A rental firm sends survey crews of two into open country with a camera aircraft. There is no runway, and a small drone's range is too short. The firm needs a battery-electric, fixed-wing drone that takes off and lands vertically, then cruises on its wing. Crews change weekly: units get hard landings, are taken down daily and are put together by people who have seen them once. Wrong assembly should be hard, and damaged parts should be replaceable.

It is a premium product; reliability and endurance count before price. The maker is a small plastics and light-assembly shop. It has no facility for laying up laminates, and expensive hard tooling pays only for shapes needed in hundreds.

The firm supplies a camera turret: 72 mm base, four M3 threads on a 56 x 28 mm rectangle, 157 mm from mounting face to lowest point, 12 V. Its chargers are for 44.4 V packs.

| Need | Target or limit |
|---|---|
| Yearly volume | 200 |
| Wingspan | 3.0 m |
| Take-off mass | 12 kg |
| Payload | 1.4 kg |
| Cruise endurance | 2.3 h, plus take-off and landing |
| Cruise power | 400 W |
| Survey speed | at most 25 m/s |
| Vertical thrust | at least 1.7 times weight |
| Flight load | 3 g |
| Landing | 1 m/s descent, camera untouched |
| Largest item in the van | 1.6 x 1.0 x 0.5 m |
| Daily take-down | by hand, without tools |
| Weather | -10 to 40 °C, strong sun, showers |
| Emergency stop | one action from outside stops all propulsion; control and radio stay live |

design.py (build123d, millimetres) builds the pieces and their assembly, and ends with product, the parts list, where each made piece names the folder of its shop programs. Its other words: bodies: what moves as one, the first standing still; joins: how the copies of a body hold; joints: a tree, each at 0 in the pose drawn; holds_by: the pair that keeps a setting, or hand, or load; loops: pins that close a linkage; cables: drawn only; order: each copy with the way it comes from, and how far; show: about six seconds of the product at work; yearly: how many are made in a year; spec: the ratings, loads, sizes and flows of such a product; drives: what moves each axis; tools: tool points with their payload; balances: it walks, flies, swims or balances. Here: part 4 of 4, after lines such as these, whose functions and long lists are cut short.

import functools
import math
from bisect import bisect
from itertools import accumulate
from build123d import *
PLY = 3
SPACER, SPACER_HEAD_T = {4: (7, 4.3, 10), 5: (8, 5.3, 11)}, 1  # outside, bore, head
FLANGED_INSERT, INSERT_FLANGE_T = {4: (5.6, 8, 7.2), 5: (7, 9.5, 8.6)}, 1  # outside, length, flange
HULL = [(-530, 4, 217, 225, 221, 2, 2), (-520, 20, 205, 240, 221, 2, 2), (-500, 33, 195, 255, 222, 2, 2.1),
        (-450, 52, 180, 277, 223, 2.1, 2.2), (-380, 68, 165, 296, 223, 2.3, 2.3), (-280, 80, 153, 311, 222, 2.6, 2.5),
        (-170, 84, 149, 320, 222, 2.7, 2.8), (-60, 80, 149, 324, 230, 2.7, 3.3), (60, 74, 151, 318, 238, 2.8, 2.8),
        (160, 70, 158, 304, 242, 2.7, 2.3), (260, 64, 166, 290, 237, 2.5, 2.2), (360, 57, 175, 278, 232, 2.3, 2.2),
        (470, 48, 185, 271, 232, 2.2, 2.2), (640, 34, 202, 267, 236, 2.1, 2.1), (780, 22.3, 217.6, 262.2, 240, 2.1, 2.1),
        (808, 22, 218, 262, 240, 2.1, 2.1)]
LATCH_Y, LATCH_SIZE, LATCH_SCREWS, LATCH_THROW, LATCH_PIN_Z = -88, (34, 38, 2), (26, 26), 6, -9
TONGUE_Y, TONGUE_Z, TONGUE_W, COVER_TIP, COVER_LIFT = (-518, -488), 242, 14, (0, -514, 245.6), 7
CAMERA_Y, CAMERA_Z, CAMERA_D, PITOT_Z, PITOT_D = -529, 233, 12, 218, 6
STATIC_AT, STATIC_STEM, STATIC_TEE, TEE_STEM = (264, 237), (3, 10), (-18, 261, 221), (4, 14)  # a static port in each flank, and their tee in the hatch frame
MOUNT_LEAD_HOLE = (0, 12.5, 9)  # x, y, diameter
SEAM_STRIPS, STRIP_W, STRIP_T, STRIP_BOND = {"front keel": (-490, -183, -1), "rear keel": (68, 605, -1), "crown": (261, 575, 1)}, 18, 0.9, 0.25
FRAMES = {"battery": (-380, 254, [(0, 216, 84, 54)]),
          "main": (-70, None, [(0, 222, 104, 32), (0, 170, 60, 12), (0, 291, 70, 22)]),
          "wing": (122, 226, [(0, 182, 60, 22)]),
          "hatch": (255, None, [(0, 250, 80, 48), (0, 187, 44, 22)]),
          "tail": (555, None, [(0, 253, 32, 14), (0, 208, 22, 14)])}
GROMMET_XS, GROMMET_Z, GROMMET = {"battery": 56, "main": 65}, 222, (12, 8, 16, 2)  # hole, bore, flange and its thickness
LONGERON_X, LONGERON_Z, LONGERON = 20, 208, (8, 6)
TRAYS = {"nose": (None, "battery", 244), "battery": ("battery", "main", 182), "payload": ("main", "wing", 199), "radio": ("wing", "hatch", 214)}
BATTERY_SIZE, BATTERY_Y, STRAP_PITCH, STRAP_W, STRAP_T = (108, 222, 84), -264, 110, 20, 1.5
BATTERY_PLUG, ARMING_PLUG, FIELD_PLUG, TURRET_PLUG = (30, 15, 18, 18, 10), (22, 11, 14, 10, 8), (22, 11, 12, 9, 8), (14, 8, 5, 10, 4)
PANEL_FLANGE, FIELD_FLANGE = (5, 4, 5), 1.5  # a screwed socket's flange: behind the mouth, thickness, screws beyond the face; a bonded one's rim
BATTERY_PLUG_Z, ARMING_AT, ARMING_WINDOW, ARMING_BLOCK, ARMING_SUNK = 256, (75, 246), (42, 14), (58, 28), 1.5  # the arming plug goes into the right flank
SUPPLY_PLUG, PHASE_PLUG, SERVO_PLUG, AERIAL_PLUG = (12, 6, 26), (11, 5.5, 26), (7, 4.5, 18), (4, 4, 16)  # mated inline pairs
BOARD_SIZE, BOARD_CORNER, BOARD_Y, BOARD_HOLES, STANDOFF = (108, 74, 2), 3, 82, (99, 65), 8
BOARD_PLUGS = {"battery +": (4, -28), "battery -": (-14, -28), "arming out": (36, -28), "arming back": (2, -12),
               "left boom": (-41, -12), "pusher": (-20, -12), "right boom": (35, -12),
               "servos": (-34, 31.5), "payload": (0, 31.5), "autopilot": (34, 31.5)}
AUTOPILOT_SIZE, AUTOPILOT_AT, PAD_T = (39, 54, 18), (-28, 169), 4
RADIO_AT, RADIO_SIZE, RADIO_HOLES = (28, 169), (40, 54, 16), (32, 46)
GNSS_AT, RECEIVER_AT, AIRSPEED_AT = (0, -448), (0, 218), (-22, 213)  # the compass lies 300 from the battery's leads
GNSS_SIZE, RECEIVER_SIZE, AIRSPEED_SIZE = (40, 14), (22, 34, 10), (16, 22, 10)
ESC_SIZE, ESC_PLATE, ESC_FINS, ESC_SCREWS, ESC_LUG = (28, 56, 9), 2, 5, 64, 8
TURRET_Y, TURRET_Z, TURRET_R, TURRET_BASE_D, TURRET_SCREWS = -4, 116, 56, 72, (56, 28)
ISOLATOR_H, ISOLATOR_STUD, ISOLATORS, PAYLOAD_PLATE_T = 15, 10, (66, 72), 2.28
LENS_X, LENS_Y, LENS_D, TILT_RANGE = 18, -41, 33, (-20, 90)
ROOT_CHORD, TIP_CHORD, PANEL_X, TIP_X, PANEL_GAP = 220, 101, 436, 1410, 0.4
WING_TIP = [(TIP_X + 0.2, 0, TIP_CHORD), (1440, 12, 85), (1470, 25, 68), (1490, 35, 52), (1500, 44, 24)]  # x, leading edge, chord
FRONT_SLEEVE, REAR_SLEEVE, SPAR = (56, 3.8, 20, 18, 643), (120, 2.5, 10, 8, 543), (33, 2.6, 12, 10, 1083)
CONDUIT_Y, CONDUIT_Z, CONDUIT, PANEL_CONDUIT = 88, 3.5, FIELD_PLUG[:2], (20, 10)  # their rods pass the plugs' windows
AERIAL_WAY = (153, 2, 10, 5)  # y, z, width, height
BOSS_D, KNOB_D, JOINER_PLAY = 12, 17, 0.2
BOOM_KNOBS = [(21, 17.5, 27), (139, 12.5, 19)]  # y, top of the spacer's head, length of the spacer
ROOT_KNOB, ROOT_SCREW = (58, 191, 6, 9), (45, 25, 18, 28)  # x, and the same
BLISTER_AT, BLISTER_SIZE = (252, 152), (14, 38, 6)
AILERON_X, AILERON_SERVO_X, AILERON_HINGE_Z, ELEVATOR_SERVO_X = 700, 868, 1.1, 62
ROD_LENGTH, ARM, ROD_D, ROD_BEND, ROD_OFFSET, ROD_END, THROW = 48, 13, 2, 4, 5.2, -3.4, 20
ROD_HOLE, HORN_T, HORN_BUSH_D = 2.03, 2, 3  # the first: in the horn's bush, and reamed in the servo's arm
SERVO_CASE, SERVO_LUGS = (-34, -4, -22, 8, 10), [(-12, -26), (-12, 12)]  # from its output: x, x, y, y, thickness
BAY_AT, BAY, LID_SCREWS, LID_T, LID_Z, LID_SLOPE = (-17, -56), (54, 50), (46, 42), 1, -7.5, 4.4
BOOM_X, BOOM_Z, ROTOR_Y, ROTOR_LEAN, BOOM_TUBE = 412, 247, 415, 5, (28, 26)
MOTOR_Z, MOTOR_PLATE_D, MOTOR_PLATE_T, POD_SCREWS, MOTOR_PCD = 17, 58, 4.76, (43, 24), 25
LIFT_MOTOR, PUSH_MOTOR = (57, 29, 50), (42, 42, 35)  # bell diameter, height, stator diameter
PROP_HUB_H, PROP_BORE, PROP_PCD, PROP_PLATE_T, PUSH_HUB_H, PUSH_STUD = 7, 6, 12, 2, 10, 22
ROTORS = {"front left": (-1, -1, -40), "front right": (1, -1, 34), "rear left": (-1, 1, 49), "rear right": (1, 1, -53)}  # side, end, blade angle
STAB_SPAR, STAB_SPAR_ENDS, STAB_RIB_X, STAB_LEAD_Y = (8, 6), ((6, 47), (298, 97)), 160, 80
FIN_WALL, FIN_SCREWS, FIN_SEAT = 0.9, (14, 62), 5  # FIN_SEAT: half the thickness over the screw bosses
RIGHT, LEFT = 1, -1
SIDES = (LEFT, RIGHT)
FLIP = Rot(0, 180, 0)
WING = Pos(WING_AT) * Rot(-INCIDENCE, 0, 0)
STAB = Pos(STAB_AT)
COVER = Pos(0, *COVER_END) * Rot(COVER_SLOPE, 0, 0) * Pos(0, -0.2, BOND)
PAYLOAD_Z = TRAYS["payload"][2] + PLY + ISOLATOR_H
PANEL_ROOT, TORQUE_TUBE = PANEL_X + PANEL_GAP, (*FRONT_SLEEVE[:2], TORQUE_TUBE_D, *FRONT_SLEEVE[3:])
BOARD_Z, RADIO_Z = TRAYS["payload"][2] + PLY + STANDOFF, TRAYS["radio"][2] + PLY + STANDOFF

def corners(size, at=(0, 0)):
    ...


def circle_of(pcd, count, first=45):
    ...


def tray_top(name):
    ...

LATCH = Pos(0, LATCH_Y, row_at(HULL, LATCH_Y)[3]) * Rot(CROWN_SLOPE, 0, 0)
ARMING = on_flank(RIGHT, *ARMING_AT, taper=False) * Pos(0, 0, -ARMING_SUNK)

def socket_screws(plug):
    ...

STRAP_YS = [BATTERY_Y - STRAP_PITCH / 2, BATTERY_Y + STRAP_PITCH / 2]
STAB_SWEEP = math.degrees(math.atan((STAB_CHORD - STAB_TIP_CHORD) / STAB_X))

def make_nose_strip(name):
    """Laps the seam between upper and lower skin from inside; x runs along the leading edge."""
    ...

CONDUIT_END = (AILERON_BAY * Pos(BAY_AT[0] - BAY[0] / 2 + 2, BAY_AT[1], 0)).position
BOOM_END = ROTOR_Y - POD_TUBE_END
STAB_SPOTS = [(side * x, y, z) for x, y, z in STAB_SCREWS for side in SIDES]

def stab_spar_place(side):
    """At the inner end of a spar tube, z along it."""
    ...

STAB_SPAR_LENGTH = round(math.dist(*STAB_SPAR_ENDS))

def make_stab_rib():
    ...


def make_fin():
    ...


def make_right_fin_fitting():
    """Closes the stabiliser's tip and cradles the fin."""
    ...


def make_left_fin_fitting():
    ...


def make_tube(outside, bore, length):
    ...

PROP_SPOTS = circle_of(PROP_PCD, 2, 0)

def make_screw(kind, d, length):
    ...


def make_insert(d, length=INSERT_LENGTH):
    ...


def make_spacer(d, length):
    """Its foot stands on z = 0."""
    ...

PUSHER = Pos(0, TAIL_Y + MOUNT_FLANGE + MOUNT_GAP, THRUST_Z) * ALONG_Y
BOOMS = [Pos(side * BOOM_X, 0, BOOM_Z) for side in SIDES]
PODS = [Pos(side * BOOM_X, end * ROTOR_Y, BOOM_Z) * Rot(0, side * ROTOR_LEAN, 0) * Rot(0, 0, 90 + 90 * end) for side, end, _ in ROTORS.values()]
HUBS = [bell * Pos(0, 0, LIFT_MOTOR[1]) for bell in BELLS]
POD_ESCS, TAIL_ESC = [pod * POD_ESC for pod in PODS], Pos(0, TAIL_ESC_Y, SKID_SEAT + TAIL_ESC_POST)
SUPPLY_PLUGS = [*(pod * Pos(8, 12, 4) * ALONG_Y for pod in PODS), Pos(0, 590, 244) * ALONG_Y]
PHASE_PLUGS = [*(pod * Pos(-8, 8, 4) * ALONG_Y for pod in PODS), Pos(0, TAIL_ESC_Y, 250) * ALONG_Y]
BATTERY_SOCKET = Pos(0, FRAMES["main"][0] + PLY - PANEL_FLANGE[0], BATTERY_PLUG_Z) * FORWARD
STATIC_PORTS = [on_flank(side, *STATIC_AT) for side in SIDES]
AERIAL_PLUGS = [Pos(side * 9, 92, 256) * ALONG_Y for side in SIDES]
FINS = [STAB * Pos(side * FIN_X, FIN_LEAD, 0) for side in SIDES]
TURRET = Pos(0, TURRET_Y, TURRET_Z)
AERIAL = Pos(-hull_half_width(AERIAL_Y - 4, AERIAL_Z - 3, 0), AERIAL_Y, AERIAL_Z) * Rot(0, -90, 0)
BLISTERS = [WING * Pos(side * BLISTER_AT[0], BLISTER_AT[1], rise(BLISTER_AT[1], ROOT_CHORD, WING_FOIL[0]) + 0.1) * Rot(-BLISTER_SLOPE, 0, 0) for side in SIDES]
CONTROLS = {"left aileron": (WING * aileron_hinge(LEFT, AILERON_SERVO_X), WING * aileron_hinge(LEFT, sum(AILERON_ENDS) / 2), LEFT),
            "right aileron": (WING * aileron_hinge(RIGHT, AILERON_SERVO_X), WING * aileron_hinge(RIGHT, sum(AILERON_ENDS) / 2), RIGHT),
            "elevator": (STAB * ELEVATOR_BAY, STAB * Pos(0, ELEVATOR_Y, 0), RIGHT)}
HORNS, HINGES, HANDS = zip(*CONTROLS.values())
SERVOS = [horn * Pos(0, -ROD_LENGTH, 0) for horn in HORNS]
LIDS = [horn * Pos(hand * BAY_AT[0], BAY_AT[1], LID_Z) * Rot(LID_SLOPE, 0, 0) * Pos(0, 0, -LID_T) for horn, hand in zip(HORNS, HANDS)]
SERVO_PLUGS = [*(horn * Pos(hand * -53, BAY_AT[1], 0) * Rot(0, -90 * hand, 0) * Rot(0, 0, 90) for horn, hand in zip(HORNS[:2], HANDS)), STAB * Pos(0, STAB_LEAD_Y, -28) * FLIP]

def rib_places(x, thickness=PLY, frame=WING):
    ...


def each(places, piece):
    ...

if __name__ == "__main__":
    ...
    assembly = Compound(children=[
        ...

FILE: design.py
        *each([STAB * stab_spar_place(side) for side in SIDES], make_tube(*STAB_SPAR, STAB_SPAR_LENGTH)),  # Stabiliser spar
        *each(rib_places(STAB_RIB_X, PLY, STAB), make_stab_rib()),  # Stabiliser rib
        *each([STAB * turn * Rot(0, 0, STAB_SWEEP) for turn in (FLIP, Location())], make_nose_strip("stabiliser")),  # Stabiliser nose strip
        *each([STAB * Pos(spot) for spot in STAB_SPOTS[:2]], make_screw("ISO4762", 3, 25)),  # Front stabiliser screw
        *each([STAB * Pos(spot) for spot in STAB_SPOTS[2:]], make_screw("ISO4762", 3, 14)),  # Rear stabiliser screw
        STAB * make_left_fin_fitting(),  # Left fin fitting
        STAB * make_right_fin_fitting(),  # Right fin fitting
        *each([fin * Pos(-side * FIN_SEAT, y, 0) * Rot(0, side * 90, 0) for fin, side in zip(FINS, SIDES) for y in FIN_SCREWS], make_insert(3)),  # Fin insert
        *each(FINS, make_fin()),  # Tip fin
        *each([fin * Pos(side * FIN_SEAT, y, 0) * Rot(0, side * 90, 0) for fin, side in zip(FINS, SIDES) for y in FIN_SCREWS], make_screw("ISO7380", 3, 16)),  # Fin screw
    ])


# ================================================================ the product
GREY, BLACK, CARBON, BLACK_STAINLESS = "#9da1a8 paint", "#1b1b1d plastic", "#202124 plastic", "blackened stainless steel"


def ids(name, *numbers):
    return [f"{name}-{n}" for n in numbers or (1,)]


def run(name, count, first=1):
    return ids(name, *range(first, first + count))


def ones(*names, n=1):
    return [f"{name}-{n}" for name in names]


def point(place, x=0, y=0, z=0):
    return [round(v, 3) for v in (place * Pos(x, y, z)).position]


def way(place, x=0, y=0, z=0):
    return [round(v, 6) for v in (place * Pos(x, y, z)).position - place.position]


def made(material, finish, *names):
    return {name: {"folder": name.lower().replace(" ", "_"), "material": material, "finish": finish} for name in names}


def standard(size, *names, finish="stainless steel"):
    return {name: {"bought": size, "finish": "brass" if "INSERT" in size else finish} for name in names}

def unit(name, material, finish, grams, threads=()):
    return {"bought": name, "material": material, "finish": finish, "grams": round(grams, 1 if grams > 0.1 else 2), **({"threads": list(threads)} if threads else {})}


def carbon_tube(outside, bore, length, finish=CARBON, more=""):
    return unit(f"roll-wrapped carbon tube {outside:g} x {bore:g}, {length:g} long{more}", "carbon fibre", finish, 0.00155 * math.pi / 4 * (outside ** 2 - bore ** 2) * length)


def thread(d, spot, z0, z1, male=False):
    return {"male": male, "d": d, "pitch": {3: 0.5, 4: 0.7, 5: 0.8, 6: 1}[d], "from": [*spot, z0], "to": [*spot, z1]}


def hand_screw(d, length):
    return unit(f"three-lobe hand screw M{d} x {length}, stainless stud with a nylon locking patch", "stainless steel", BLACK, 1 + d * d * length / 150, [thread(d, (0, 0), 0, -length, True)])


def flanged_insert(d):
    outside, length, _ = FLANGED_INSERT[d]
    return unit(f"flanged heat-set insert M{d}, {outside:g} x {length:g}", "brass", "brass", 0.0085 * math.pi / 4 * (outside ** 2 - d ** 2) * length, [thread(d, (0, 0), 0, -length)])


def spacer(d, length):
    outside, bore, head = SPACER[d]
    return unit(f"headed aluminium spacer (compression limiter) {outside:g} x {bore:g}, {length:g} long, head {head:g} x {SPACER_HEAD_T:g}", "aluminium", "black anodised aluminium",
                0.0027 * make_spacer(d, length).volume)


def socket_nuts(plug):
    return [thread(3, spot, -PANEL_FLANGE[0], -sum(PANEL_FLANGE[:2])) for spot in socket_screws(plug)]


def joined(how, firsts, seconds):
    return [[a, b, how] for a in firsts for b in seconds]


def paired(how, firsts, seconds):
    return [[a, b, how] for a, b in zip(firsts, seconds)]


def put(copies, direction=None, travel=60):
    return {"put": list(copies), **({"from": list(direction), "travel": travel} if direction else {})}


def group(name, *steps):
    return {"group": name, "steps": list(steps)}


def hinge(name, on, place, axis, **more):
    return {"name": name, "type": "hinge", "on": on, "moves": name, "at": point(place), "axis": way(place, *axis), **more}


X, Y, Z, BACK_X, BACK_Y, DOWN = (1, 0, 0), (0, 1, 0), (0, 0, 1), (-1, 0, 0), (0, -1, 0), (0, 0, -1)
WING_UP, WING_DOWN = way(WING, z=1), way(WING, z=-1)
SIDE_NAMES = {1: "Left", 2: "Right"}
SHELLS, CENTRE_SKINS, STAB_SKINS = ones("Right shell", "Left shell"), ones("Centre upper skin", "Centre lower skin"), ones("Stabiliser upper skin", "Stabiliser lower skin")
SADDLE_SHELLS, POD_SHELLS = ("Lower saddle shell", "Upper saddle shell"), ("Lower pod shell", "Upper pod shell")
CENTRE_SLEEVES, CENTRE_CORES = ones("Centre front sleeve", "Centre rear sleeve"), ones("Left centre core", "Right centre core")
STRIPS, COVER_BOW_IDS = ones("Front keel strip", "Rear keel strip", "Crown strip"), ones("Front cover bow", "Rear cover bow")
ROOT_SPACERS, BOOM_SPACERS = run("Front root spacer", 2) + run("Rear root spacer", 2), run("Front boom spacer", 2) + run("Rear boom spacer", 2)
PROPELLERS = ["Anticlockwise propeller-1", *run("Clockwise propeller", 2), "Anticlockwise propeller-2"]
SURFACES, TAPES = [*run("Aileron", 2), "Elevator-1"], [*run("Aileron hinge tape", 2), "Elevator hinge tape-1"]
HINGE_SPARS, SERVO_FRAMES = [*run("Aileron hinge spar", 2), "Elevator hinge spar-1"], ones("Left servo frame", "Right servo frame", "Tail servo frame")
LIFT_MOTOR_NAME = "brushless outrunner motor 5012, 180 KV, 44.4 V 30 A peak, two ball bearings"
PUSH_MOTOR_NAME = "brushless outrunner motor 3520, 240 KV, 44.4 V 35 A peak, two ball bearings, M6 shaft"
SERVO_NAME, LATCH_NAME = "digital wing servo 10 mm, 5 V 1.6 A at stall, metal gears 280:1, 0.75 N m", f"sprung slide latch for hatches, {LATCH_THROW} mm throw"
TURRET_NAME = "camera gimbal 12 V 12 W, 30x zoom and 50 mm thermal, video by Ethernet, with a direct-drive motor and encoder on each axis and a slip ring"
FOAM_NAME = "rigid polyurethane pour foam, 48 kg/m3"
BASE_THREADS = [thread(3, spot, 0, 4) for spot in circle_of(MOTOR_PCD, 4)]


def panel_joins(n):
    """Each tube is bonded at one place and slides in the rest, so that the skins are free to grow in the sun."""
    side = SIDE_NAMES[n]
    skins, root = ones(f"{side} upper skin", f"{side} lower skin"), ids(f"{side} joint rib")
    inside = [*root, *ones("Splice block", "Spar rib", "Edge clip", n=n), *ones(f"{side} nose strip", f"{side} panel core", f"{side} wing tip"), SERVO_FRAMES[n - 1], HINGE_SPARS[n - 1]]
    return [[*skins, "glue"], *joined("glue", skins, inside), *joined("glue", root, ones("Panel front sleeve", "Panel rear sleeve", "Wing plug", n=n)), [*ones("Panel spar", "Splice block", n=n), "glue"],
            *paired("glue", ones("Panel front sleeve", "Panel rear sleeve", n=n), ones("Front sleeve plug", "Rear sleeve plug", n=n)), *joined("press", ids("Catch insert", n), root)]


def boom_joins(n):
    tube, saddle, pods = ids(f"{SIDE_NAMES[n]} boom tube"), ones(*SADDLE_SHELLS, n=n), [ones(*POD_SHELLS, n=k) for k in (n, n + 2)]
    return [*[join for shells in (saddle, *pods) for join in ([*shells, "glue"], *joined("glue", shells, tube))], *joined("glue", saddle[1:], ids("Wing plug", n + 2)),
            *joined("press", run("Saddle insert", 2, 2 * n - 1), saddle[1:]), *joined("glue", ids("Boom block", n), ids("Wing socket", n, n + 2) + BOOM_SPACERS[n - 1::2])]


def control_steps(n):
    """Hinge, servo and linkage of one surface, once its skins are closed."""
    horn, hand = HORNS[n - 1], HANDS[n - 1]
    aft, below, lid_below = way(horn, y=1), way(horn, z=-1), way(LIDS[n - 1], z=-1)
    return [put([TAPES[n - 1]], aft, 20), put([SURFACES[n - 1]], way(WING, y=1) if n < 3 else aft, 50), put(ids("Control horn", n), below, 25),
            {"put": ids("Horn bush", n), "path": [way(horn, x=4), way(horn, z=-20)]},
            put(ones("Servo case", "Servo arm", n=n), below, 35), put(run("Servo screw", 2, 2 * n - 1), below, 25),
            put(ids("Servo lid", n), lid_below, 25), put(run("Lid screw", 4, 4 * n - 3), lid_below, 20),
            {"put": ids("Pushrod", n), "path": [way(horn, x=8 * hand), way(horn, z=-20)]},
            {"put": run("Rod keeper", 2, 2 * n - 1), "path": [way(horn, x=-4 * hand), way(horn, z=-20)]}]


def panel_steps(n):
    side, out, inward = SIDE_NAMES[n], (SIDES[n - 1], 0, 0), (-SIDES[n - 1], 0, 0)
    return group(f"{side} panel", put(ids(f"{side} joint rib")), put(ones("Panel front sleeve", "Panel rear sleeve", "Panel spar", n=n), out, 30),
                 put(ones("Front sleeve plug", "Rear sleeve plug", n=n), out, 600), put(ids("Splice block", n), out, 500), put(ids("Spar rib", n), out, 30),
                 put([SERVO_FRAMES[n - 1]], WING_DOWN), put([HINGE_SPARS[n - 1]], way(HORNS[n - 1], y=1), 120), put(ids(f"{side} nose strip"), way(WING, y=-1), 30),
                 put(ids(f"{side} lower skin"), WING_DOWN), put(ids(f"{side} upper skin"), WING_UP), {"put": ids(f"{side} panel core"), "in_place": "poured"}, put(ids(f"{side} wing tip"), out, 30),
                 put(ids("Wing plug", n), inward, 30), {"put": ids("Servo plug", n), "path": [way(HORNS[n - 1], x=35 * HANDS[n - 1]), way(HORNS[n - 1], z=-30)]},
                 put(ids("Edge clip", n), way(WING, y=1), 20), put(ids("Catch insert", n), WING_UP, 20), put(ids("Panel catch", n), WING_UP, 20), put(ids("Catch screw", n), WING_UP, 20), *control_steps(n),
                 put(ids("Horn cap", n), WING_UP, 30))


def pod_steps(n):
    up, down = way(PODS[n - 1], z=1), way(PODS[n - 1], z=-1)
    return [put(ids("Lower pod shell", n), down), put(ones("Supply plug", "Phase plug", n=n), up), put(ids("Upper pod shell", n), up),
            group(f"lift motor {n}", put(ids("Motor plate", n)), put(ids("Pod cable bush", n), up, 20), put(ones("Lift stator", "Lift windings", "Lift bell", n=n), up, 20), put(run("Lift motor screw", 4, 4 * n - 3), down, 20)),
            put([f"@lift motor {n}"], up, 70), put(run("Pod screw", 4, 4 * n - 3), down, 50), put(ids("Speed controller", n), down, 40), put(run("Controller screw", 2, 2 * n - 1), down, 40)]


def boom_steps(n):
    return group(f"{SIDE_NAMES[n]} boom", put(ids("Lower saddle shell", n)), put(ids(f"{SIDE_NAMES[n]} boom tube"), Z), put(ids("Upper saddle shell", n), WING_UP),
                 put(run("Saddle insert", 2, 2 * n - 1), WING_UP, 30), put(ids("Wing plug", n + 2), WING_UP, 30), *pod_steps(n), *pod_steps(n + 2))


def propeller_steps(n):
    up = way(PODS[n - 1], z=1)
    return [put([PROPELLERS[n - 1]], up, 100), put(ids("Propeller plate", n), up, 100), put(run("Propeller screw", 2, 2 * n - 1), up, 100)]


ORDER = [
    group("payload deck", put(ids("Payload tray")), put(run("Standoff", 4), Z, 20), put(run("Standoff screw", 4), DOWN, 20), put(run("Isolator", 4), Z, 20), put(run("Isolator washer", 4), DOWN, 20),
          put(run("Isolator nut", 4), DOWN, 20), put(ids("Payload plate"), Z, 20), put(run("Isolator nut", 4, 5), Z, 20)),
    group("radio deck", put(ids("Radio tray")), put(run("Standoff", 4, 5), Z, 20), put(run("Standoff screw", 4, 5), DOWN, 20)),
    group("inner frame", put(ids("Main frame")), put(ids("Battery tray"), BACK_Y, 20), put(run("Battery stop", 2), Z, 180), put(ids("Battery frame"), BACK_Y, 20),
          put(ids("Nose tray"), BACK_Y, 20), put(run("Grommet", 4), BACK_Y, 12), put(["@payload deck"], Y, 20), put(ids("Wing frame"), Y, 20), put(["@radio deck"], Y, 20), put(ids("Hatch frame"), Y, 20), put(ids("Hose tee"), Y, 20),
          put(run("Longeron", 2), Y, 170), put(ids("Tail frame"), Y, 20)),
    put(ids("Right shell")), put(ones("Nose block", "Leg block", "Turret well", "Skid block", "Front beam", "Arming block", "Stabiliser saddle") + STRIPS, BACK_X, 160),
    put(ids("Rear beam"), BACK_X, 160), put(ids("Rim rail", 2), BACK_X, 160), put(["@inner frame"], BACK_X, 120),
    group("left half", put(ids("Left shell")), put(ids("Rim rail", 1), X, 160)),
    put(["@left half"], BACK_X, 120), put(ids("Tail sleeve"), Y, 40), put(ones("Air scoop", "Right root blend"), X),
    put(ones("Vent guard", "Link aerial", "Left root blend"), BACK_X), *[put(ids("Static port", n), way(seat, z=1), 40) for n, seat in enumerate(STATIC_PORTS, 1)],
    put(ones("Nose camera", "Pitot tube"), BACK_Y), put(run("Front beam insert", 2) + run("Rear beam insert", 2), WING_UP, 90), put(ids("Hatch insert") + run("Stabiliser insert", 4), Z, 80),
    put(run("Leg insert", 4) + run("Skid insert", 2), DOWN, 90),
    group("pusher drive", put(ids("Pusher mount")), put(ids("Pusher cable bush"), BACK_Y, 20), put(ones("Pusher stator", "Pusher windings", "Pusher bell"), Y, 20), put(run("Pusher motor screw", 4), BACK_Y, 30)),
    put(["@pusher drive"], Y, 40), put(ids("Mount screw", 1, 2), BACK_X, 90), put(ids("Mount screw", 3, 4), X, 90),
    {"put": ids("Supply plug", 5), "path": [[0, 55, 0], [0, 0, -110]]}, put(ids("Phase plug", 5), DOWN, 110),
    group("skid", put(ids("Tail skid")), put(ids("Speed controller", 5), Z, 20), put(run("Controller screw", 2, 9), Z, 20)),
    put(["Leg bow-1", "@skid"], DOWN, 90), put(run("Leg screw", 4) + run("Skid screw", 2), DOWN, 230),
    put(ones("Turret base", "Turret yoke", "Turret ball") + run("Turret window", 2), DOWN, 200), put(run("Turret screw", 4) + ids("Turret plug"), Z, 170),
    put(ones("Power board", "Damping pad", "Airspeed sensor", "Data radio", "GNSS receiver", "Control receiver"), Z, 160), put(ids("Autopilot") + run("Board screw", 8), Z, 160),
    # The battery and arming sockets come on the power board's leads
    {"put": ids("Battery socket"), "path": [[0, 7, 0], [0, 0, -12], [0, 60, 0], [0, 0, 120]]}, {"put": ids("Arming socket"), "path": [[-20, 0, 0], [0, 0, 120]]},
    {"put": run("Socket screw", 2), "path": [[0, -40, 0], [0, 0, 120]]}, put(run("Socket screw", 2, 3), X, 200), put(ids("Servo plug", 3) + run("Aerial plug", 2), Z, 110),
    group("centre wing", put(ids("Root block")), put(CENTRE_SLEEVES, X, 520), put(ids("Boom block", 1), BACK_X), put(ids("Boom block", 2), X), put(run("Centre nose strip", 2), way(WING, y=-1), 30),
          put(CENTRE_SKINS[1:], WING_DOWN), put(CENTRE_SKINS[:1], WING_UP), {"put": CENTRE_CORES, "in_place": "poured"}, put(ROOT_SPACERS + BOOM_SPACERS, WING_UP, 40),
          put(ids("Wing socket", 1), BACK_X, 20), put(ids("Wing socket", 2), X, 20), put(ids("Wing socket", 3, 4), WING_DOWN, 20),
          put(run("Receiver aerial", 2), WING_UP, 30), put(run("Aerial blister", 2), WING_UP, 30)),
    put(["@centre wing"], WING_UP, 100), put(run("Wing screw", 2) + run("Wing hand screw", 2), WING_UP, 80),
    group("stabiliser", put(ids("Stabiliser block")), *[step for n, side in enumerate(SIDES, 1) for step in (put(ids("Stabiliser spar", n), way(stab_spar_place(side), z=1), 40), put(ids("Stabiliser rib", n), way(stab_spar_place(side), z=1), 160))],
          put(SERVO_FRAMES[2:], DOWN), put(HINGE_SPARS[2:], Y, 30), *[put(ids(f"{SIDE_NAMES[n]} fin fitting"), way(stab_spar_place(side), z=1), 40) for n, side in enumerate(SIDES, 1)],
          put(run("Stabiliser nose strip", 2), BACK_Y, 90), put(STAB_SKINS[1:], DOWN), put(STAB_SKINS[:1], Z), put(ids("Fin insert", 1, 2), BACK_X, 30), put(ids("Fin insert", 3, 4), X, 30), *control_steps(3)),
    put(["@stabiliser"], Z), put(run("Front stabiliser screw", 2) + run("Rear stabiliser screw", 2), Z),
    put(ids("Tip fin", 1), BACK_X, 150), put(ids("Tip fin", 2), X, 150), put(ids("Fin screw", 1, 2), BACK_X, 150), put(ids("Fin screw", 3, 4), X, 150),
    boom_steps(1), boom_steps(2), put(["@Left boom"], WING_DOWN, 300), put(["@Right boom"], WING_DOWN, 300), put(run("Rear boom hand screw", 2), WING_UP, 200),
    put(ones("Front joiner", "Rear joiner"), X, 1100), panel_steps(1), panel_steps(2), put(["@Left panel"], BACK_X, 260), put(["@Right panel"], X, 260), put(run("Front boom hand screw", 2), WING_UP, 200),
    *[step for n in range(1, 5) for step in propeller_steps(n)], put(ids("Pusher propeller"), Y, 40), put(ids("Propeller washer"), Y, 30), put(ids("Propeller nut"), Y, 30),
    put(ids("Hatch"), WING_UP, 200), put(ids("Hatch hand screw"), Z, 200), put(ids("Battery"), Z, 300), {"put": run("Battery strap", 2), "in_place": "threaded"},
    {"put": ids("Battery plug"), "path": [[0, -12, 0], [0, 0, 220]]},
    group("cover", put(ids("Nose cover")), put(ones("Cover tongue", "Latch backing") + COVER_BOW_IDS, way(COVER, z=-1), 80)),
    {"put": ["@cover"], "turn": {"at": list(COVER_TIP), "axis": list(X), "angle": COVER_LIFT}, "path": [[0, 8, 6], [0, 0, 200]]},
    {"put": ones("Latch case", "Latch bolt"), "path": [way(LATCH, y=-LATCH_THROW), way(LATCH, z=170)]}, put(run("Latch screw", 4), way(LATCH, z=1), 170),
    put(ids("Arming plug"), X, 40)]  # last of all, from outside


def lead(d, colour, *points):
    """A cable on the airframe through those points."""
    spots = [Vector(p) for p in points]
    headings = [((b - a).normalized() if b != a else Vector()) + ((c - b).normalized() if c != b else Vector()) for a, b, c in zip([spots[0], *spots], spots, [*spots[1:], spots[-1]])]
    return {"d": d, "finish": f"{colour} rubber", "through": [["airframe", [round(v, 2) for v in p], [round(v, 3) for v in h.normalized()]] for p, h in zip(spots, headings)]}


def cores(colours, across, *points):
    """Thin wires side by side, one of each colour; across is the step from one to the next."""
    step = Vector(across)
    return [lead(round(step.length, 1), colour, *[Vector(p) + step * (k - (len(colours) - 1) / 2) for p in points]) for k, colour in enumerate(colours)]


SUPPLY, SERVO_LEAD = ("black", "red"), ("black", "red", "white")


def on_board(plug, x=0, y=0, z=0):
    return BOARD_PLUGS[plug][0] + x, BOARD_Y + BOARD_PLUGS[plug][1] + y, BOARD_Z + BOARD_SIZE[2] + z


def port(side, row, z=0):
    """One of the autopilot's eight sockets, rows 0 to 3 from the front."""
    return AUTOPILOT_AT[0] + side * 12, AUTOPILOT_AT[1] + 11 * (row - 1.5), tray_top("radio") + PAD_T + AUTOPILOT_SIZE[2] - 1 + z


def servo_lead(n, across, before, after):
    """Up to a servo's inline plug, and from there on to the servo."""
    plug = SERVO_PLUGS[n]
    return cores(SERVO_LEAD, across, *before, point(plug, z=SERVO_PLUG[2] + 4), point(plug, z=SERVO_PLUG[2])) + cores(SERVO_LEAD, across, point(plug), *after)


def plug_ends(plug, size, x, y=0):
    """Where a wire meets the two ends of an inline plug."""
    return point(plug, x, y), point(plug, x, y, size[2])


SUPPLY_CORES = ((2.5, "red", -3.5), (2.5, "black", 3.5), (1.5, "grey", 0))


def pod_leads(n, end, boom):
    """From the boom's plug to a controller and on to its motor; both inline plugs lie over the controller's window."""
    pod, esc, cables = PODS[n], POD_ESCS[n], []
    for d, colour, x in SUPPLY_CORES:
        front, rear = plug_ends(SUPPLY_PLUGS[n], SUPPLY_PLUG, x)
        cables += [lead(d, colour, point(boom, -end * x, 26 + 5 * end, 15.5 - 0.4 * end), point(boom, -end * x, 26 + 13 * end, 5), point(boom, -end * x, 26 + 42 * end, 0), point(pod, x, 75, 0), point(pod, x + 3, 52, 4), rear),
                   lead(d, colour, front, point(pod, 8 + x, -8, 4), point(pod, 3 + x / 2, -21 - x / 2, 3.5), point(pod, -7 - x / 2, -20 - x / 2, -2), point(esc, 9 + 0.7 * x, -ESC_SIZE[1] / 2, -5))]
    for x in (-2.2, 0, 2.2):
        front, rear = plug_ends(PHASE_PLUGS[n], PHASE_PLUG, x)
        cables += [lead(2, "black", point(esc, -9 + x, ESC_SIZE[1] / 2, -5), point(pod, 7 - x / 2, 49, -1), point(pod, 0, 51, 2.5 - x / 4), point(pod, -7 + x, 45, 4), rear),
                   lead(2, "black", front, point(pod, x - 4, -10, 4.5), point(pod, x, -19, 12), point(pod, x, -19, MOTOR_Z + 5.5))]
    return cables


def wing_leads(side, name):
    """Board and autopilot to the wing's two sockets, then on through the boom and the outer panel. Each has a loop, so that the wing lifts far enough to unplug it."""
    wing_at = lambda x, y, z: point(WING, side * x, y, z)
    n, socket_side = side > 0, BOOM_X - FIELD_PLUG[1] / 2
    cables = []
    for colour, y, off in (("red", 80, 3.6), ("black", 85, -3.6)):
        x = side * 54 + off / 1.5
        cables.append(lead(3.5, colour, on_board(name, off), on_board(name, off, -2, 20), (x, 30, 238), (x, -4, 238), (x, -17, 250), (x, -4, 262), (x - side * 12, y - 66, 266), wing_at(44, y, -7),
                           wing_at(54, y, 2), wing_at(69, y, 3), wing_at(283, y, 3), wing_at(389, y, 1), wing_at(socket_side, y, 0)))
    for colours, row, y, x, z in ((("black", "white", "yellow"), 2, 90, socket_side, 0), (SERVO_LEAD, 1, 95, PANEL_X - FIELD_PLUG[2], 7)):
        loop = [(side * (10 + 6 * row), *spot) for spot in ((105, 248), (40, 250), (-2, 252), (-10, 259), (0, 265))]
        over = port(side, row, 10)
        cables += cores(colours, (0.85, 0.85, 0), port(side, row), over, (over[0], 135, 249), *loop, wing_at(26, y + 4, -8), wing_at(42, y, 3), wing_at(69, y, 4), wing_at(283, y, 4), wing_at(389, y, max(z, 2)), wing_at(x, y, z))
    for end, pod in zip(SIDES, (n, n + 2)):
        cables += pod_leads(pod, end, BOOMS[n])
    start = Vector(PANEL_ROOT + FIELD_PLUG[3], CONDUIT_Y, CONDUIT_Z)
    slack = [wing_at(*(start + (CONDUIT_END - start) * k / 13 + (0, 7 * (-1) ** k * (0 < k < 11), 0))) for k in range(12)]  # the servo's plug comes out through the bay
    cables += servo_lead(n, (0, 1.2, 0), slack, [point(HORNS[n], side * SERVO_CASE[0], BAY_AT[1], 0)])
    front, rear = plug_ends(AERIAL_PLUGS[n], AERIAL_PLUG, 0)
    return [*cables, lead(1.2, "grey", (side * 3, RECEIVER_AT[1] - RECEIVER_SIZE[1] / 2, 223), (side * 3, 180, 234), (side * 5, 140, 242), (side * 9, 116, 254), rear),
            lead(1.2, "grey", front, (side * 10, 40, 257), (side * 11, -2, 258), (side * 12, -9, 263), (side * 14, 0, 268), wing_at(18, 96, -12), wing_at(23, 105, 3), wing_at(30, 120, 10),
                 wing_at(44, 146, 4), wing_at(60, *AERIAL_WAY[:2]), wing_at(175, *AERIAL_WAY[:2]), wing_at(234, *AERIAL_WAY[:2]), wing_at(247, AERIAL_WAY[0], 2.4), wing_at(BLISTER_AT[0] - 0.5, BLISTER_AT[1], 6), point(BLISTERS[n]))]


def past_battery(side, z):
    """Through the grommets of the two frames, and beside the pack between them."""
    (front_x, front_y), (rear_x, rear_y) = ((x, FRAMES[name][0]) for name, x in GROMMET_XS.items())
    return [(side * x, y, GROMMET_Z + z) for x, y in ((front_x - 1, front_y - 10), (front_x + 0.5, front_y + 10), (61, STRAP_YS[0] - 10), (rear_x, rear_y - 8), (rear_x, rear_y + 10))]


def tail_cone(x):
    """Down to the plug of the pusher's controller, slack enough for it to come out through the skid's opening."""
    return (x + 30, 330, 232), (x - 28, 410, 234), (x + 18, 480, 242), (x - 3, 540, 253), (x - 2, 566, 252), point(SUPPLY_PLUGS[4], x)


AUTOPILOT_FRONT, AUTOPILOT_REAR, RADIO_FRONT = AUTOPILOT_AT[1] - AUTOPILOT_SIZE[1] / 2, AUTOPILOT_AT[1] + AUTOPILOT_SIZE[1] / 2, RADIO_AT[1] - 18.5
TURRET_PLUG_TOP = PAYLOAD_Z + TURRET_PLUG[3]
#   44.4 V, battery through its 200 A fuse and its plug to the power board's shunts: 8 AWG, 46 A in hover, 9 A in cruise, 4 x 30 + 35 + 2 = 157 A for seconds in a transition.
#     The pack's protection board only warns in flight, so that it cannot stop the rotors.
#   44.4 V for the drives, from the shunts through the arming loop and back: 8 AWG, 155 A peak.
#     The arming plug is the stop. It is pulled from outside and cuts all five motors, while autopilot, servos and radio stay live for checks.
#   44.4 V, power board to each boom (XT60, 10 AWG, 22 A, 60 A peak) and to the pusher's controller (XT60, 12 AWG, 8 A, 35 A peak); each controller limits its motor's current
#   44.4 V through a 3 A fuse to the regulators. 5 V 2 A: autopilot, and through it GNSS, control receiver and airspeed sensor
#   5 V 5 A: servo rail of the autopilot, 3 x 1.6 A with all servos stalled.  12 V 2 A: turret, data radio and nose camera
#     The three rails leave the board by plugs that cannot be swapped: JST XH to the autopilot, JST VH to the servos, Molex Micro-Fit for 12 V
# Drives and sensors; the small plugs at board, autopilot and units are not drawn
#   lift motors: speed controllers 1 to 4 in the pods' floors, each with a supply plug and a phase plug; throttle from the autopilot through the boom's plug
#   pusher: speed controller 5 on the skid, between the cooling slots, with the same two plugs; throttle lead down the tail cone
#   ailerons: servo leads through the panel's plug; elevator: servo lead up the pylon; each servo has its own driver, sensor and inline plug
#   turret: its own drivers and encoders; a supply lead from the board, a data lead from the autopilot and a four-core Ethernet lead for its video to the data radio end in one plug before its slip ring
#   GNSS and compass: one four-core lead from the nose; airspeed sensor: a white hose from the pitot probe and a blue one from the two static ports
#   pack voltage and current: divider and shunt amplifier on the power board, in the autopilot's supply lead
CABLES = [
    *[wire for colour, side, pad in zip(SUPPLY, SIDES, ("battery -", "battery +")) for wire in (
        lead(5, colour, (side * 7, BATTERY_Y + BATTERY_SIZE[1] / 2, 252), (side * 7, -130, 268), (side * 7, -106, BATTERY_PLUG_Z + 2), point(BATTERY_SOCKET, side * 7, 0, BATTERY_PLUG[3])),
        lead(5, colour, point(BATTERY_SOCKET, side * 7, 0, -BATTERY_PLUG[2]), (side * 8, -36, 252), (side * 10, 22, 246), on_board(pad, 0, -4, 20), on_board(pad)))],
    *[lead(5, "red", on_board(pad), on_board(pad, 1, 1, 18), point(ARMING, x, 0, -ARMING_PLUG[2] - 8), point(ARMING, x, 0, -ARMING_PLUG[2])) for pad, x in (("arming out", -5), ("arming back", 5))],
    *wing_leads(LEFT, "left boom"), *wing_leads(RIGHT, "right boom"),
    *[lead(3, colour, on_board("pusher", x), on_board("pusher", x, 2, 18), (x - 8, 100, 240), (x, 140, 245), (x, 256, 242), *tail_cone(x)) for colour, x in (("red", 3.6), ("black", -3.6))],
    lead(1.5, "grey", port(RIGHT, 3), port(RIGHT, 3, 7), (-6, 210, 248), (0, 256, 246), *tail_cone(0)),
    *[lead(d, colour, point(SUPPLY_PLUGS[4], x, 0, SUPPLY_PLUG[2]), (x + 3, 624, 240), (8 + 0.7 * x, 629, 229), point(TAIL_ESC, 9 + 0.7 * x, -ESC_SIZE[1] / 2, -1)) for d, colour, x in SUPPLY_CORES],
    *[wire for x, z in ((-1.2, 0.7), (1.2, 0.7), (0, -1.4)) for wire in (
        lead(2, "black", point(TAIL_ESC, x - 9, ESC_SIZE[1] / 2, z - 3), (x - 9, 698, 229 + z), (x - 10, 690, 238 + z), (x - 9, 656, 240 + z), (x - 4, 650, 247 + z), point(PHASE_PLUGS[4], x, -z)),
        lead(2, "black", point(PHASE_PLUGS[4], x, -z, PHASE_PLUG[2]), (x + 12, 716, 248 + z), (x - 10, 750, 234 + z), point(PUSHER, x, MOUNT_LEAD_HOLE[1] - z, -26), point(PUSHER, x, MOUNT_LEAD_HOLE[1] - z, 0),
             point(PUSHER, x, MOUNT_LEAD_HOLE[1] + 0.7 - z, 5.5)))],
    *servo_lead(2, (0.7, 0.7, 0.7), [port(LEFT, 3), port(LEFT, 3, 8), (-20, 225, 252), (-10, 256, 252), (-20, 400, 250), (20, 480, 256), (9, 556, 254), (3, 664, 272)],
                [point(STAB, 0, STAB_LEAD_Y, -9), point(STAB, 4, STAB_LEAD_Y + 5, -1), point(HORNS[2], -46, BAY_AT[1] - 1, 0), point(HORNS[2], SERVO_CASE[0], BAY_AT[1], 0)]),
    *[wire for plug, colours, side in (("autopilot", ("red", "yellow", "white", "black"), RIGHT), ("servos", SUPPLY, LEFT))
      for wire in cores(colours, (1.5, 0, 0), on_board(plug), on_board(plug, 0, 1, 18), (port(side, 0)[0] + 4 + 4 * side, 138, 244), port(side, 0, 7), port(side, 0))],
    *cores(SUPPLY, (1.5, 0, 0), on_board("payload", -2), on_board("payload", -1, 1, 16), (14, 130, 234), (30, RADIO_FRONT, 234)),
    *cores(SUPPLY, (1.5, 0, 0), on_board("payload", 2), on_board("payload", 3, -2, 18), (16, 84, 238), (14, 30, 238), (3, TURRET_Y + 6, 237), (3, TURRET_Y, TURRET_PLUG_TOP)),
    lead(1.5, "grey", (-20, AUTOPILOT_FRONT, 234), (-12, 110, 238), (-6, 30, 238), (-3, TURRET_Y + 6, 237), (-3, TURRET_Y, TURRET_PLUG_TOP)),
    lead(3, "blue", (13, RADIO_FRONT, 237), (13, 140, 243), (6, 88, 242), (0, 30, 239), (-0.4, TURRET_Y + 6, 237), (-0.4, TURRET_Y, TURRET_PLUG_TOP)),
    *[wire for x, (unit_x, unit_y) in ((-22, AIRSPEED_AT), (-12, RECEIVER_AT))
      for wire in cores(SERVO_LEAD, (1.2, 0, 0), (x, AUTOPILOT_REAR, 234), ((x + unit_x) / 2, unit_y - 9, 234), (unit_x, unit_y - 3, tray_top("radio") + RECEIVER_SIZE[2]))],
    *cores(SERVO_LEAD, (0, 1.2, 0), (AUTOPILOT_AT[0] + AUTOPILOT_SIZE[0] / 2, 158, 230), (RADIO_AT[0] - (RADIO_SIZE[0] - 1) / 2, 158, 230)),
    *cores(("black", "red", "yellow"), (1.2, 0, 0), (0, CAMERA_Y + 30, CAMERA_Z), (10, -468, 229), *past_battery(RIGHT, -2), (62, 40, 224), (60, 100, 228), (48, 128, 235), (40, RADIO_FRONT, 235)),
    lead(3, "grey", (0, GNSS_AT[1] + GNSS_SIZE[0] / 2, tray_top("nose") + 5), (6, -414, 251), (26, -404, 240), *past_battery(RIGHT, 1.5), (60, 40, 228), (56, 100, 232), (30, 124, 240), (-8, 130, 234), (-14, AUTOPILOT_FRONT, 231)),
    lead(4, "white", (0, HULL[0][0] + 34, PITOT_Z), (-10, -468, 218), *past_battery(LEFT, 0), (-62, 40, 226), (-59, 122, 233), (-56, 190, 230), (-46, AIRSPEED_AT[1] - 2, 224), (AIRSPEED_AT[0] - AIRSPEED_SIZE[0] / 2, AIRSPEED_AT[1], 222)),
    *[lead(4, "blue", point(port_at, z=-STATIC_STEM[1]), point(port_at, z=-STATIC_STEM[1] - 5), point(Pos(STATIC_TEE), side * 13), point(Pos(STATIC_TEE), side * 8)) for side, port_at in zip(SIDES, STATIC_PORTS)],
    lead(4, "blue", point(Pos(STATIC_TEE), y=-TEE_STEM[1]), point(Pos(STATIC_TEE), y=-TEE_STEM[1] - 5), (AIRSPEED_AT[0], 229, 222), (AIRSPEED_AT[0], AIRSPEED_AT[1] + AIRSPEED_SIZE[1] / 2, 222)),
    lead(2, "black", (RADIO_AT[0], RADIO_AT[1] + 18.5, 235), (20, 256, 256), (-5, 320, 260), point(AERIAL, z=-26), point(AERIAL, z=-14))]

product = {
    "name": "VTOL quadplane",
    "yearly": 200,
    "pieces": {
        **made("PC", GREY, "Right shell", "Left shell", "Nose cover", "Centre upper skin", "Centre lower skin", "Left upper skin", "Left lower skin", "Right upper skin", "Right lower skin",
               "Stabiliser upper skin", "Stabiliser lower skin", "Servo lid", "Aileron", "Elevator", "Aileron hinge spar", "Elevator hinge spar"),
        **made("PC", "clear", *[f"{name.capitalize()} strip" for name in SEAM_STRIPS], "Centre nose strip", "Left nose strip", "Right nose strip", "Stabiliser nose strip"),
        **made("plywood", "varnished birch", *[f"{name.title()} frame" for name in FRAMES], *[f"{name.title()} tray" for name in TRAYS], "Battery stop", "Rim rail", "Front cover bow", "Rear cover bow", "Spar rib",
               "Stabiliser rib", "Front sleeve plug", "Rear sleeve plug"),
        **made("PA12", GREY, "Hatch", "Tail skid", "Air scoop", "Aerial blister", "Horn cap", "Left wing tip", "Right wing tip", "Tip fin", "Left root blend", "Right root blend", "Arming block", "Turret well"),
        **made("PA6-GF30", GREY, *SADDLE_SHELLS, *POD_SHELLS),
        **made("PA12", BLACK, "Front beam", "Rear beam", "Nose block", "Vent guard", "Cover tongue", "Latch backing", "Leg block", "Skid block", "Root block", "Boom block",
               "Left joint rib", "Right joint rib", "Splice block", "Edge clip",
               "Left servo frame", "Right servo frame", "Tail servo frame", "Control horn", "Stabiliser saddle", "Stabiliser block", "Left fin fitting", "Right fin fitting"),
        **made("aluminium 7075-T6", GREY, "Leg bow"),
        **made("aluminium 6061-T6", "black anodised aluminium", "Tail sleeve", "Pusher mount", "Motor plate", "Payload plate"),
        **made("stainless steel 304", "stainless steel", "Panel catch"), **made("stainless spring steel 301", "stainless steel", "Pushrod"),
        **made("fabric", "#c9b458 fabric", "Aileron hinge tape", "Elevator hinge tape"),
        **made("foam", "#3a3a3c foam", "Damping pad"),
        **made("FR4", "green", "Power board"),
        **standard("INSERT M3x6", "Hatch insert", "Catch insert", "Fin insert", "Stabiliser insert"),
        **standard("INSERT M4x8", "Leg insert"), **standard("INSERT M4x6", "Skid insert"),
        "Front beam insert": flanged_insert(4), "Rear beam insert": flanged_insert(5), "Saddle insert": flanged_insert(5),
        "Front root spacer": spacer(4, ROOT_SCREW[3]), "Rear root spacer": spacer(5, ROOT_KNOB[3]), "Front boom spacer": spacer(5, BOOM_KNOBS[0][2]), "Rear boom spacer": spacer(5, BOOM_KNOBS[1][2]),
        **standard("TAPPING 2.2x6.5", "Servo screw", "Lid screw"), **standard("TAPPING 2.2x9.5", "Latch screw"), **standard("TAPPING 2.9x9.5", "Controller screw"),
        **standard("ISO7380 M3x5", "Board screw"), **standard("ISO7380 M3x6", "Standoff screw", "Catch screw"), **standard("ISO7380 M3x8", "Mount screw", "Socket screw"),
        **standard("ISO7380 M3x14", "Propeller screw", finish=BLACK_STAINLESS), **standard("ISO7380 M3x16", "Fin screw", finish=BLACK_STAINLESS),
        **standard("ISO7089 M4", "Isolator washer"), **standard("ISO10511 M4", "Isolator nut"), **standard("ISO7380 M4x14", "Leg screw"),
        **standard("ISO4762 M3x8", "Turret screw", "Pusher motor screw", "Lift motor screw"), **standard("ISO4762 M3x6", "Pod screw"),

        **standard("ISO4762 M4x10", "Skid screw"), **standard("ISO4762 M3x14", "Rear stabiliser screw"),
        **standard("ISO4762 M3x25", "Front stabiliser screw"), **standard("ISO4762 M4x35", "Wing screw"),
        **standard("ISO7089 M6", "Propeller washer"), **standard("ISO7040 M6", "Propeller nut"),
        "Hatch hand screw": hand_screw(3, 25), "Wing hand screw": hand_screw(5, 16), "Front boom hand screw": hand_screw(5, 35), "Rear boom hand screw": hand_screw(5, 25),
        "Standoff": unit("hexagon standoff M3 x 8, female-female, 5.5 across flats, brass", "brass", "brass", 1.4, [thread(3, (0, 0), 0, 4), thread(3, (0, 0), STANDOFF, 4)]),
        "Isolator": unit("rubber buffer mount 15 x 15 M4, two studs 10 mm", "rubber", "black rubber", 8, [thread(4, (0, 0), 0, -ISOLATOR_STUD, True), thread(4, (0, 0), ISOLATOR_H, ISOLATOR_H + ISOLATOR_STUD, True)]),
        "Grommet": unit("push-in rubber grommet with a lip, for a 12 mm hole, 8 bore, 3 mm panel", "rubber", "black rubber", 1),
        "Horn bush": unit(f"brass plain bush {ROD_D} E7 x {HORN_BUSH_D}, {HORN_T} long", "brass", "brass", 0.06),
        "Rod keeper": unit(f"push-on spring clip for {ROD_D} mm wire", "stainless spring steel 301", "stainless steel", 0.1),
        "Longeron": carbon_tube(*LONGERON, FRAMES["tail"][0] + PLY - FRAMES["wing"][0]),
        "Centre front sleeve": carbon_tube(*TORQUE_TUBE[2:4], 2 * PANEL_X, more=", three plies in four at 45 degrees"), "Centre rear sleeve": carbon_tube(*REAR_SLEEVE[2:4], 2 * PANEL_X),
        **{name: carbon_tube(*tube[2:4], tube[4] - PANEL_ROOT) for name, tube in (("Panel front sleeve", FRONT_SLEEVE), ("Panel rear sleeve", REAR_SLEEVE), ("Panel spar", SPAR))},
        # The joiners are bought ground to size, and stay in the sleeves while those are bonded
        "Front joiner": carbon_tube(FRONT_SLEEVE[3] - JOINER_PLAY, 15, 2 * (FRONT_SLEEVE[4] - PLY) - 1), "Rear joiner": carbon_tube(REAR_SLEEVE[3] - JOINER_PLAY, 5, 2 * (REAR_SLEEVE[4] - PLY) - 1),
        **{f"{side} boom tube": carbon_tube(*BOOM_TUBE, 2 * BOOM_END, GREY, f", sold cut, drilled and notched, {side.lower()} hand") for side in SIDE_NAMES.values()},
        **{f"{side} {part} core": unit(FOAM_NAME, "foam", "#e3d9a8 foam", grams) for side in SIDE_NAMES.values() for part, grams in (("centre", 41), ("panel", 64))},
        "Stabiliser spar": carbon_tube(*STAB_SPAR, STAB_SPAR_LENGTH),
        "Lift stator": unit(LIFT_MOTOR_NAME, "aluminium", BLACK, 35, BASE_THREADS), "Lift windings": unit(LIFT_MOTOR_NAME, "copper", "copper", 90),
        "Lift bell": unit(LIFT_MOTOR_NAME, "steel", BLACK, 70, [thread(3, spot, LIFT_MOTOR[1], LIFT_MOTOR[1] - 5.5) for spot in PROP_SPOTS]),
        "Pusher stator": unit(PUSH_MOTOR_NAME, "aluminium", BLACK, 25, BASE_THREADS), "Pusher windings": unit(PUSH_MOTOR_NAME, "copper", "copper", 110),
        "Pusher bell": unit(PUSH_MOTOR_NAME, "steel", BLACK, 80, [thread(6, (0, 0), PUSH_MOTOR[1] + PUSH_STUD, PUSH_MOTOR[1] + PUSH_HUB_H - 2, True)]),
        "Anticlockwise propeller": unit("carbon propeller 18.5 x 6.7 inch, CCW", "carbon fibre", CARBON, 40), "Clockwise propeller": unit("carbon propeller 18.5 x 6.7 inch, CW", "carbon fibre", CARBON, 40),
        "Pusher propeller": unit("carbon pusher propeller 14 x 10 inch", "carbon fibre", CARBON, 32), "Propeller plate": unit("propeller cover plate, two M3 on 12", "aluminium", BLACK, 1.5),
        "Speed controller": unit("sealed brushless speed controller 40 A, 12S, sensorless with active brake and a settable current limit, finned case", "aluminium", "#2b2d31 paint", 50),
        "Servo case": unit(SERVO_NAME, "aluminium", "#8c1c1c paint", 23), "Servo arm": unit(SERVO_NAME, "aluminium", BLACK, 2),
        "Latch case": unit(LATCH_NAME, "PA6", BLACK, 6), "Latch bolt": unit(LATCH_NAME, "steel", BLACK, 4),
        "Turret base": unit(TURRET_NAME, "aluminium", "#3a3c40 paint", 200, [thread(3, spot, 0, -8) for spot in corners(TURRET_SCREWS)]),
        "Turret yoke": unit(TURRET_NAME, "aluminium", GREY, 290), "Turret ball": unit(TURRET_NAME, "aluminium", GREY, 720), "Turret window": unit(TURRET_NAME, "glass", "#141c2c plastic", 5),
        "Battery": unit("semi-solid lithium-ion pack 12S, 44.4 V 27 Ah 1200 Wh, 135 A, 200 A peak, with protection board, 200 A fuse and thermistor", "lithium-ion cells", "#23468c plastic", 3900),
        "Battery strap": unit("hook-and-loop battery strap 20 x 500", "fabric", "#b32222 fabric", 10),
        "Battery socket": unit("keyed anti-spark panel socket, 2 poles of 8 mm, 150 A, 300 A peak", "PA6", BLACK, 20, socket_nuts(BATTERY_PLUG)), "Battery plug": unit("keyed plug, 2 poles of 8 mm, 150 A, 300 A peak", "PA6", BLACK, 18),
        "Arming socket": unit("keyed anti-spark panel socket XT90-S, 90 A, 180 A peak", "PA6", "#e8b81a plastic", 10, socket_nuts(ARMING_PLUG)), "Arming plug": unit("arming loop plug XT90, 90 A, 180 A peak", "PA6", "#c0281e plastic", 12),
        "Wing socket": unit("keyed blind-mate socket with floating contacts, 2 power poles 60 A and 4 signal pins", "PA6", "#e8b81a plastic", 5), "Wing plug": unit("keyed blind-mate plug, 2 power poles 60 A and 4 signal pins", "PA6", "#e8b81a plastic", 5),
        "Supply plug": unit("keyed inline plug pair, 2 power poles 35 A and a signal pin", "PA6", "#e8b81a plastic", 5), "Phase plug": unit("keyed inline plug pair, 3 poles, 35 A", "PA6", "#e8b81a plastic", 4),
        "Servo plug": unit("keyed inline plug pair with a latch, 3 poles, 3 A", "PA6", BLACK, 1), "Aerial plug": unit("inline coaxial plug pair MMCX", "brass", "brass", 1),
        "Turret plug": unit("keyed plug with a latch, 10 poles, 3 A", "PA6", BLACK, 1),
        "Autopilot": unit("autopilot 5 V 3 W, twin inertial sensors and barometer, 14 outputs", "ABS", "#d9731a plastic", 45),
        "Data radio": unit("encrypted data and video radio 12 V 8 W, Ethernet and analogue video inputs, finned heat sink with a 0.5 W fan", "aluminium", "aluminium", 77), "GNSS receiver": unit("GNSS receiver with aerial and compass, 5 V", "ABS", BLACK, 25),
        "Control receiver": unit("backup control receiver 5 V, two wire aerials", "ABS", BLACK, 10), "Airspeed sensor": unit("differential airspeed sensor 5 V, two hose ports", "ABS", BLACK, 6),
        "Nose camera": unit(f"bullet camera {CAMERA_D} mm, 12 V", "aluminium", BLACK, 12), "Pitot tube": unit(f"pitot probe {PITOT_D} mm", "aluminium", "#4a4c50 paint", 4),
        "Static port": unit(f"static port with a {STATIC_STEM[0]} mm stem", "aluminium", GREY, 0.3), "Hose tee": unit("tee for 4 mm hose", "PA6", "white plastic", 0.4),
        "Pod cable bush": unit("neoprene cable bush 12 x 9 x 4.5", "rubber CR", "black rubber", 0.3), "Pusher cable bush": unit("neoprene cable bush 9 x 6 x 12", "rubber CR", "black rubber", 0.5),
        "Receiver aerial": unit("printed copper aerial 16 x 5 with coaxial lead", "copper", "copper", 0.5), "Link aerial": unit("stub aerial for a 6.5 bulkhead hole", "ABS", BLACK, 4)},
    "bodies": {
        "airframe": SHELLS,
        **{f"{name} rotor": [f"Lift bell-{n}", PROPELLERS[n - 1], f"Propeller plate-{n}", *run("Propeller screw", 2, 2 * n - 1)] for n, name in enumerate(ROTORS, 1)},
        "pusher": ones("Pusher bell", "Pusher propeller", "Propeller washer", "Propeller nut"),
        **{name: [SURFACES[n - 1], *ones("Control horn", "Horn bush", n=n), *ids("Horn cap", n) * (n < 3)] for n, name in enumerate(CONTROLS, 1)},
        **{f"{name} servo": ids("Servo arm", n) for n, name in enumerate(CONTROLS, 1)},
        **{f"{name} rod": ids("Pushrod", n) + run("Rod keeper", 2, 2 * n - 1) for n, name in enumerate(CONTROLS, 1)},
        "camera pan": ids("Turret yoke"), "camera tilt": ids("Turret ball") + run("Turret window", 2), "latch": ids("Latch bolt")},
    "joins": [
        [*SHELLS, "glue"],
        *joined("glue", SHELLS, ones(*[f"{name.title()} frame" for name in FRAMES], *[f"{name.title()} tray" for name in TRAYS], "Front beam", "Rear beam", "Nose block", "Leg block", "Skid block", "Stabiliser saddle")),
        *paired("glue", SHELLS[::-1], run("Rim rail", 2)),
        *joined("glue", SHELLS, STRIPS + ones("Turret well", "Tail sleeve")), *paired("glue", ones("Leg block", "Rear beam"), ones("Battery tray", "Front beam")),
        *joined("glue", SHELLS[:1], ones("Arming block", "Right root blend") + ids("Static port", 2)), *joined("glue", SHELLS[1:], ones("Left root blend", "Static port")), [*ones("Hose tee", "Hatch frame"), "glue"],
        *[[f"{name.title()} tray-1", f"{frame.title()} frame-1", "glue"] for name, tray in TRAYS.items() for frame in tray[:2] if frame],
        *joined("glue", run("Longeron", 2), ones("Wing frame", "Hatch frame", "Tail frame")), *joined("glue", ids("Nose block"), ones("Nose camera", "Pitot tube")),
        *paired("glue", ones("Air scoop", "Vent guard", "Link aerial"), [*SHELLS, SHELLS[1]]), *joined("glue", ids("Nose cover"), ones("Cover tongue", "Latch backing") + COVER_BOW_IDS),
        *joined("glue", run("Battery stop", 2), ones("Battery tray", "Main frame")), *paired("snap", run("Grommet", 4), [f"{name.title()} frame-1" for name in GROMMET_XS for _ in SIDES]),
        *paired("press", ones("Battery plug", "Arming plug", "Turret plug"), ones("Battery socket", "Arming socket", "Turret base")),  # their sprung contacts grip, and a hand parts them
        *joined("tie", run("Battery strap", 2), ids("Battery")),  # drawn tight and closed by hook and loop
        # Autopilot, sensors and receivers stand on double-sided tape, which peels off for a change
        *joined("glue", ids("Damping pad"), ones("Radio tray", "Autopilot")),
        *paired("glue", ones("Airspeed sensor", "GNSS receiver", "Control receiver"), ones("Radio tray", "Nose tray", "Radio tray")),
        # All inserts are knurled and melted into their holes
        *joined("press", run("Front beam insert", 2), ids("Front beam")), *joined("press", run("Rear beam insert", 2) + ids("Hatch insert"), ids("Rear beam")),
        *joined("press", run("Leg insert", 4), ids("Leg block")), *joined("press", run("Skid insert", 2), ids("Skid block")), *joined("press", run("Stabiliser insert", 4), ids("Stabiliser saddle")),
        [*CENTRE_SKINS, "glue"], *joined("glue", CENTRE_SKINS + CENTRE_SLEEVES[:1], ids("Root block") + run("Boom block", 2)), *joined("glue", CENTRE_SKINS, run("Centre nose strip", 2) + CENTRE_CORES),
        *joined("glue", ids("Root block"), CENTRE_SLEEVES[1:] + ROOT_SPACERS),  # the rear sleeve slides in the boom blocks
        *joined("glue", run("Aerial blister", 2) + run("Receiver aerial", 2), CENTRE_SKINS[:1]), *panel_joins(1), *panel_joins(2), *boom_joins(1), *boom_joins(2),
        [*STAB_SKINS, "glue"], *joined("glue", STAB_SKINS, ones("Stabiliser block", "Left fin fitting", "Right fin fitting", "Tail servo frame", "Elevator hinge spar") + run("Stabiliser rib", 2) + run("Stabiliser nose strip", 2)),
        *joined("glue", run("Stabiliser spar", 2), ids("Stabiliser block")),  # they slide in ribs and fin fittings
        *joined("press", run("Fin insert", 2), ids("Left fin fitting")), *joined("press", run("Fin insert", 2, 3), ids("Right fin fitting")),
        *paired("glue", TAPES, HINGE_SPARS), *paired("glue", TAPES, SURFACES), *paired("glue", run("Control horn", 3), SURFACES), *paired("glue", run("Horn cap", 2), SURFACES),
        *paired("glue", run("Horn bush", 3), run("Control horn", 3)), *paired("glue", run("Pod cable bush", 4) + ids("Pusher cable bush"), run("Motor plate", 4) + ids("Pusher mount")),
        *[[f"Rod keeper-{k}", f"Pushrod-{(k + 1) // 2}", "clamp"] for k in range(1, 7)]],
    "joints": [
        *[hinge(f"{name} rotor", "airframe", hub, Z) for name, hub in zip(ROTORS, HUBS)],
        hinge("pusher", "airframe", PUSHER, Z),
        *[joint for name, horn, servo, tape in zip(CONTROLS, HORNS, SERVOS, TAPES) for joint in (
            hinge(f"{name} servo", "airframe", servo, X, range=[-THROW, THROW]),
            hinge(f"{name} rod", f"{name} servo", servo * Pos(0, 0, -ARM), X),
            hinge(name, "airframe", horn, X, flexes=tape))],
        hinge("camera pan", "airframe", TURRET, Z),
        hinge("camera tilt", "camera pan", TURRET, X, range=list(TILT_RANGE)),
        {"name": "latch", "type": "slide", "on": "airframe", "moves": "latch", "at": point(LATCH), "axis": way(LATCH, y=1), "range": [-LATCH_THROW, 0], "holds_by": ones("Latch bolt", "Latch case")}],
    "loops": [{"between": [f"{name} rod", name], "at": point(horn, z=-ARM), "axis": way(horn, x=1)} for name, horn in zip(CONTROLS, HORNS)],
    "drives": [
        *[{"joint": f"{name} rotor", "by": ones("Lift stator", "Lift bell", n=n), "rated": 0.9, "peak": 1.5, "speed": 39000} for n, name in enumerate(ROTORS, 1)],
        {"joint": "pusher", "by": ones("Pusher stator", "Pusher bell"), "rated": 0.6, "peak": 1.3, "speed": 54000},
        *[{"joint": f"{name} servo", "by": ones("Servo case", "Servo arm", n=n), "rated": 0.3, "peak": 0.75, "speed": 400} for n, name in enumerate(CONTROLS, 1)],
        {"joint": "camera pan", "by": ones("Turret base", "Turret yoke"), "rated": 0.15, "peak": 0.3, "speed": 100},
        {"joint": "camera tilt", "by": ones("Turret yoke", "Turret ball"), "rated": 0.15, "peak": 0.3, "speed": 100}],
    "tools": [{"on": "Payload plate-1", "at": point(TURRET), "payload_kg": 1.4}],  # the turret as drawn is 1.2 kg of this
    "balances": True,
    "cables": CABLES,
    "order": ORDER,
    "show": [
        {"move": {"left aileron servo": THROW, "right aileron servo": -THROW, "elevator servo": THROW, "camera tilt": -20}, "seconds": 0.7},
        {"move": {"left aileron servo": -THROW, "right aileron servo": THROW, "elevator servo": -THROW, "camera pan": -60}, "seconds": 0.9},
        {"move": {**{f"{name} rotor": 1080 * side * end for name, (side, end, _) in ROTORS.items()}, **{f"{name} servo": 0 for name in CONTROLS}, "camera tilt": 90}, "seconds": 1.6, "steady": True},
        {"move": {**{f"{name} rotor": 2160 * side * end for name, (side, end, _) in ROTORS.items()}, "pusher": 1080, "elevator servo": -8, "camera tilt": 40, "camera pan": 90}, "seconds": 1.6, "steady": True},
        {"move": {"pusher": 2520, "left aileron servo": 10, "right aileron servo": -10, "elevator servo": 0, "camera tilt": 0, "camera pan": 360}, "seconds": 1.8, "steady": True}],
    "spec": {"size": [2 * WING_TIP[-1][0], None, None], "grams": 12000, "volts": 44.4, "watts": 400, "run_hours": 2.3,
             "loads": [*[{"on": f"Motor plate-{n}", "newtons": 64, "way": way(PODS[n - 1], z=1)} for n in (1, 3)], {"on": "Pusher mount-1", "newtons": 35, "way": list(BACK_Y)},
                       {"on": "Payload plate-1", "newtons": 42, "way": list(DOWN)}, {"on": "Battery tray-1", "newtons": 115, "way": list(DOWN)},
                       {"on": "Panel spar-2", "newtons": 92, "way": WING_UP, "at": point(WING, AILERON_SERVO_X, *SPAR[:2])}]}}  # a panel's lift at 3 g, less its weight
